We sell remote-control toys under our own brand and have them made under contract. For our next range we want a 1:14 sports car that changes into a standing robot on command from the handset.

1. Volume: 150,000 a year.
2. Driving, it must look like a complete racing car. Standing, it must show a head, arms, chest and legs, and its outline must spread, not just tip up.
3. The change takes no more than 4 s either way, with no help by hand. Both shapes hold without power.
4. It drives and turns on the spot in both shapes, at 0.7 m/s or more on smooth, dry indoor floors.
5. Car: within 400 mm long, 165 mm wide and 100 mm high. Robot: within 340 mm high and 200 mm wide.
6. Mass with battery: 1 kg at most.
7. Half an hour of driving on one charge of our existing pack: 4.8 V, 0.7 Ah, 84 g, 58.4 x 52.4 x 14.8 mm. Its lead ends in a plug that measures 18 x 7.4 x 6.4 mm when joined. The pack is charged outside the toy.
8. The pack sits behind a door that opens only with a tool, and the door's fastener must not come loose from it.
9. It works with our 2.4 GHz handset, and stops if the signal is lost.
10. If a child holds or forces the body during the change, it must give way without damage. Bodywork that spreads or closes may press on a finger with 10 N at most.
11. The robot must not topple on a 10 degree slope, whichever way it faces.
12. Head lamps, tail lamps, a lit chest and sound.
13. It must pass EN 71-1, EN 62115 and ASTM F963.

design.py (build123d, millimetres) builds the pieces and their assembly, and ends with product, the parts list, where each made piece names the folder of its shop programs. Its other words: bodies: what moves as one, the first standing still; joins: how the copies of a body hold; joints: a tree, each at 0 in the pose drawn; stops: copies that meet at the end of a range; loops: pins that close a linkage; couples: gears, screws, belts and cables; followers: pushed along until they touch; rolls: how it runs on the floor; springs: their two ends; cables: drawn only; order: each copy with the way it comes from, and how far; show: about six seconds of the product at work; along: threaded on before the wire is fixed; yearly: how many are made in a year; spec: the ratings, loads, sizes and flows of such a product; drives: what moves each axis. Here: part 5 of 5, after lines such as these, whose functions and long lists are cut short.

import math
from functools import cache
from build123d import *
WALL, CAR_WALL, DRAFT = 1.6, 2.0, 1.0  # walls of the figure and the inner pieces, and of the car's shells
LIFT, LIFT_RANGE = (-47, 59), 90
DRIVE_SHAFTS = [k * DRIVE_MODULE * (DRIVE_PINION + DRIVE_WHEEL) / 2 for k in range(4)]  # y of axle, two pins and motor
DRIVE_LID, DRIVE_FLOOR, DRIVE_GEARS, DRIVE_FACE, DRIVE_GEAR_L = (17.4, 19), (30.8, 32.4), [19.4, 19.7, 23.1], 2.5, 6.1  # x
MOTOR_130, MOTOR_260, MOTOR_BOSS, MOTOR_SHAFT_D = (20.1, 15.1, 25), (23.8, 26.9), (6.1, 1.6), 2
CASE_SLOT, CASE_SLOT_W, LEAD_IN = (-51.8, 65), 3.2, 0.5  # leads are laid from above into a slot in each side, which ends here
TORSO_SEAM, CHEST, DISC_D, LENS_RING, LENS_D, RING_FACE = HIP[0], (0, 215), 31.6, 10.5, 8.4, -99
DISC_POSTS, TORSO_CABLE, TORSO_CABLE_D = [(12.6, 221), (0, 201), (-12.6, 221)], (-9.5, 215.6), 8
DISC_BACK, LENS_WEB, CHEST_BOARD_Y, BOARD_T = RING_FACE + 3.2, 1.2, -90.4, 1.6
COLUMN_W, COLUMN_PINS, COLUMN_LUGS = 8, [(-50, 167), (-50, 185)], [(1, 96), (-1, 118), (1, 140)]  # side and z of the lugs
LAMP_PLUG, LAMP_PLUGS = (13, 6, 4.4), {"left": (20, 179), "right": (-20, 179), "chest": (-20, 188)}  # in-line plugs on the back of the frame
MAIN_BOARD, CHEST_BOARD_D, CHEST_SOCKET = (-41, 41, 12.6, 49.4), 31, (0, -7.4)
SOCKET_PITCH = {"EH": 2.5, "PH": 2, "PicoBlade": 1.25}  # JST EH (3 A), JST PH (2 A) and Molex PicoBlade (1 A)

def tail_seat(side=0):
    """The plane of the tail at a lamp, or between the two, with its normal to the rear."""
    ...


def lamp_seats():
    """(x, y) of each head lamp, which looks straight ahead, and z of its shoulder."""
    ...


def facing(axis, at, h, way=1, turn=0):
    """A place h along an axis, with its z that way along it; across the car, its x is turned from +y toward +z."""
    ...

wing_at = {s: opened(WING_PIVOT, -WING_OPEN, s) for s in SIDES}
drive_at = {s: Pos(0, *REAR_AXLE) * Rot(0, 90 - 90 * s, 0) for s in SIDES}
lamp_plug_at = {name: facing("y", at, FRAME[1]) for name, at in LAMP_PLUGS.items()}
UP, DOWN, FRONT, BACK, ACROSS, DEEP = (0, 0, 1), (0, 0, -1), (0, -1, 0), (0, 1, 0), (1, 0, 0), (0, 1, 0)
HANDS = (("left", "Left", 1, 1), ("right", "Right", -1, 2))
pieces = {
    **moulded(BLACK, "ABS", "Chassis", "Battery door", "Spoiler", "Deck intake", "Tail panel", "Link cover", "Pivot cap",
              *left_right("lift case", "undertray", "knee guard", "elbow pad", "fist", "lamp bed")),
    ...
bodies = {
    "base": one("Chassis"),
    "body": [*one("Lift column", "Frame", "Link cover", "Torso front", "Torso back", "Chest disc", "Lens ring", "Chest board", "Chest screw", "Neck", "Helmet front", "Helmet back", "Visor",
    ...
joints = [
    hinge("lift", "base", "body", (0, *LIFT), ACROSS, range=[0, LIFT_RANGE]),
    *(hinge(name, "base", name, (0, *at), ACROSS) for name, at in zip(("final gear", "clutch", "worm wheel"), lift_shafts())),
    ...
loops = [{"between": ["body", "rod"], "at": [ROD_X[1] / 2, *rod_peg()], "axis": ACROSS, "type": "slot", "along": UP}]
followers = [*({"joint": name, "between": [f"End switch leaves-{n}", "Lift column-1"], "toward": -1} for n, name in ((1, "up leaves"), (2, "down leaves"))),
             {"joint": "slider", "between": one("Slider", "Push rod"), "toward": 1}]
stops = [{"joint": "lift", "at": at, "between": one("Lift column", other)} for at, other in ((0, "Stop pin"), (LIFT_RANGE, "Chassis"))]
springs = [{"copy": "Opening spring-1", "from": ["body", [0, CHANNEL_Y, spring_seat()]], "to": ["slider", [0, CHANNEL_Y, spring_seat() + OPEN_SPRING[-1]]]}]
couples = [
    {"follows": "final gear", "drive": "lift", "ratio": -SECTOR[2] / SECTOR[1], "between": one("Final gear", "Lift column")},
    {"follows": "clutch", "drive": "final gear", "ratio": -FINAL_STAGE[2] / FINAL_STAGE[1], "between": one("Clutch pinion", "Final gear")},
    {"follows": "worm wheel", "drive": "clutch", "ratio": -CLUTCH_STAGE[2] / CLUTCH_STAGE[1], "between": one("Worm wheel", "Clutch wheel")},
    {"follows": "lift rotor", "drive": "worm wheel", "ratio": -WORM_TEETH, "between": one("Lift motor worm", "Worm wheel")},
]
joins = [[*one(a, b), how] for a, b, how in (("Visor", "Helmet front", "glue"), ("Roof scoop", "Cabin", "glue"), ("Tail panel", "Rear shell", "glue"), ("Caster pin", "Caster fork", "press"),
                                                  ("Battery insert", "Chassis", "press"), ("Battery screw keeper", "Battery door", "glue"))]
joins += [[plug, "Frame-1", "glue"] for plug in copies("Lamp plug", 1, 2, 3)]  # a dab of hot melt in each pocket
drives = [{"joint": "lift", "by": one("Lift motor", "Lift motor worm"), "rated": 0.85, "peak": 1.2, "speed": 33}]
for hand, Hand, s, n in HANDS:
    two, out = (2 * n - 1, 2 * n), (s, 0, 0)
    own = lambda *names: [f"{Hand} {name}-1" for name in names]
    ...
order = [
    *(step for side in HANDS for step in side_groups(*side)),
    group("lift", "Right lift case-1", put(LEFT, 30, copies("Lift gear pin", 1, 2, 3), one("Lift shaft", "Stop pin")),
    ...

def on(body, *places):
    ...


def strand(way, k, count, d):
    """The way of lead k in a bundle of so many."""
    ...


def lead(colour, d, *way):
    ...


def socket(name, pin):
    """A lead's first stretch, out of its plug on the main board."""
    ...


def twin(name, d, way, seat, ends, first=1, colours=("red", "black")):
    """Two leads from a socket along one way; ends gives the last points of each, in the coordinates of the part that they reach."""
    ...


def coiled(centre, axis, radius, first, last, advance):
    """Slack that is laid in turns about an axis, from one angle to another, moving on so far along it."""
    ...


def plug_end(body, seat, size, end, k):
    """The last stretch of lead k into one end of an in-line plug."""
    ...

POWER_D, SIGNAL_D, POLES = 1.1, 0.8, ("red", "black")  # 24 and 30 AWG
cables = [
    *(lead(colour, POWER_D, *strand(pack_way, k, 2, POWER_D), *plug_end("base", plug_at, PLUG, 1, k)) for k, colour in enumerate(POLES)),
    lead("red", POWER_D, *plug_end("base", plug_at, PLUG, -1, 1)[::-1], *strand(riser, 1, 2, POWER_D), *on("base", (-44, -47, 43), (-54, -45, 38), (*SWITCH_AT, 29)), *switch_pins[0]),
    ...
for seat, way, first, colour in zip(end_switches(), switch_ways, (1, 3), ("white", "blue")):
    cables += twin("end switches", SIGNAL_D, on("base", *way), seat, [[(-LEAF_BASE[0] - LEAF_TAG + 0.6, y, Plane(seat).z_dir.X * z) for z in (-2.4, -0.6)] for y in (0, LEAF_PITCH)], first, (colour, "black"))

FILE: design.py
for hand, _, s, n in HANDS:
    motor = drive_at[s] * facing("x", (DRIVE_SHAFTS[3], 0), DRIVE_FLOOR[1], -1)
    side = lambda *places: on("base", *((s * x, y, z) for x, y, z in places))
    cables += twin(f"{hand} motor", POWER_D, side((34, 55.2, 46.6), (35.4, 51, 40.4), (42, 45, 38.6), (57, 44, 38.4), (63.4, 43, 33)), motor,
                   [[(6.4, y - s * 1.6, -MOTOR_130[2] - 5.4), (5.6, y, -MOTOR_130[2] - 2.6)] for y in (-4, 4)])
    # 160 mm of lead, so that the rear body can lie beside the chassis while its lamps are plugged in
    service_loop = side((22, 55, 47.6), (23, 51, 43.6), (30, 45, 43), (41, 35, 42.6), *coiled((54, 37, 42.6), "z", 8, -100, 500, 10.4), (43.6, 37, 50.6), (43.2, 41, 45.6), (47, 45.4, 42.6))
    cables += twin(f"{hand} tail lamp", SIGNAL_D, service_loop, tail_seat(s).location, [[(x, 0, -CAR_WALL - z) for z in (8, 4.8)] for x in (1.25, -1.25)])

# Six lamp leads pass the slot of the lift case close to the lift's axis, run up the column, and end in three plugs behind the frame; wings and chest have leads of their own to these
trunk_way = on("base", (24, 2, 52), (22, -14, 55), (21.6, -36, 58), (20, -48, 64), (13.3, CASE_SLOT[0], CASE_SLOT[1] + 0.2), (11, -51.8, 65.2)) + on(
    "body", (5.8, -45.6, 68), (5.5, -45.6, 78), (5.5, -44.6, 85), (4.4, -40.4, 89), (1, -39.6, 92.4), *((0, y, z) for y, (_, z) in zip((-40.6, -41.4, -42.2), COLUMN_LUGS)), (0, -43, 164))
chest_way = on("body", (-31, -53, 191), (-29.6, -54, 199), (-27, -54.3, 206), (-21, -54.3, 210.4), (-14, -54.6, 214), (-10.4, -58.6, 216.2), (TORSO_CABLE[0], -67, TORSO_CABLE[1]), (-5, -75, 207))
for k, colour in enumerate(POLES):
    for j, (name, (x, z)) in enumerate(sorted(LAMP_PLUGS.items())):
        s = math.copysign(1, x)
        branch = on("body", (s * 3.6, -43.2, z - 7), (s * 7.2, -44.2, z - 3), (s * 8.4, -49.4, z - 0.6))
        cables.append(lead(colour, SIGNAL_D, *socket("body lamps", 2 * j + k + 1), *strand(trunk_way, 2 * j + k, 6, SIGNAL_D), *strand(branch, k, 2, SIGNAL_D), *plug_end("body", lamp_plug_at[name], LAMP_PLUG, -s, k)))
    plug = [(CHEST_SOCKET[0] + (k - 0.5) * SOCKET_PITCH["PH"], CHEST_BOARD_Y + BOARD_T + out, CHEST[1] + CHEST_SOCKET[1]) for out in (9, 5)]
    cables.append(lead(colour, SIGNAL_D, *plug_end("body", lamp_plug_at["chest"], LAMP_PLUG, -1, k)[::-1], *strand(chest_way, k, 2, SIGNAL_D), *on("body", *plug)))
    for hand, _, s, n in HANDS:
        wing = lambda *places: on(f"{hand} wing", *((wing_at[s] * Pos(s * x, y, z)).position for x, y, z in places))
        legs = [wing(*((x + 2.5 * k - 1.25, y, z - back) for back in (7, 4.8))) for (x, y), z in lamp_seats()]
        across = on("body", (s * 34, -52, 181.4), (s * 38.4, -51, 187.4), (s * 42.4, -55.2, 191.6)) + wing((51.6, -55.8, 200), (50.4, -52.4, 222), (48, -55.4, 236))
        cables += [lead(colour, SIGNAL_D, *plug_end("body", lamp_plug_at[hand], LAMP_PLUG, s, k)[::-1], *strand(across, k, 2, SIGNAL_D), *legs[1]),
                   lead(colour, SIGNAL_D, *legs[1][::-1], *wing((50.4 + 2.5 * k, -57.6 + k, 241 - 0.6 * k)), *legs[0])]

product = {
    "name": "Transforming radio-controlled toy car robot",
    "yearly": 150000,
    "pieces": pieces,
    "bodies": bodies,
    "joins": joins,
    "joints": joints,
    "loops": loops,
    "couples": couples,
    "followers": followers,
    "stops": stops,
    "springs": springs,
    "drives": drives,
    "rolls": {"along": FRONT, "wheels": [["left wheel", "Rear tyre-1"], ["right wheel", "Rear tyre-2"], ["caster wheel", "Caster wheel-1"]]},
    "cables": cables,
    "order": order,
    "show": [{"light": True, "seconds": 0.5}, {"move": {"lift": LIFT_RANGE}, "seconds": 2.7}, {"move": {"roll": 200}, "seconds": 1.2}, {"move": {"lift": 0}, "seconds": 2.7}],
    "spec": {"grams": 850, "size": [180, None, 305], "volts": 4.8, "watts": 4, "run_hours": 0.5},
}
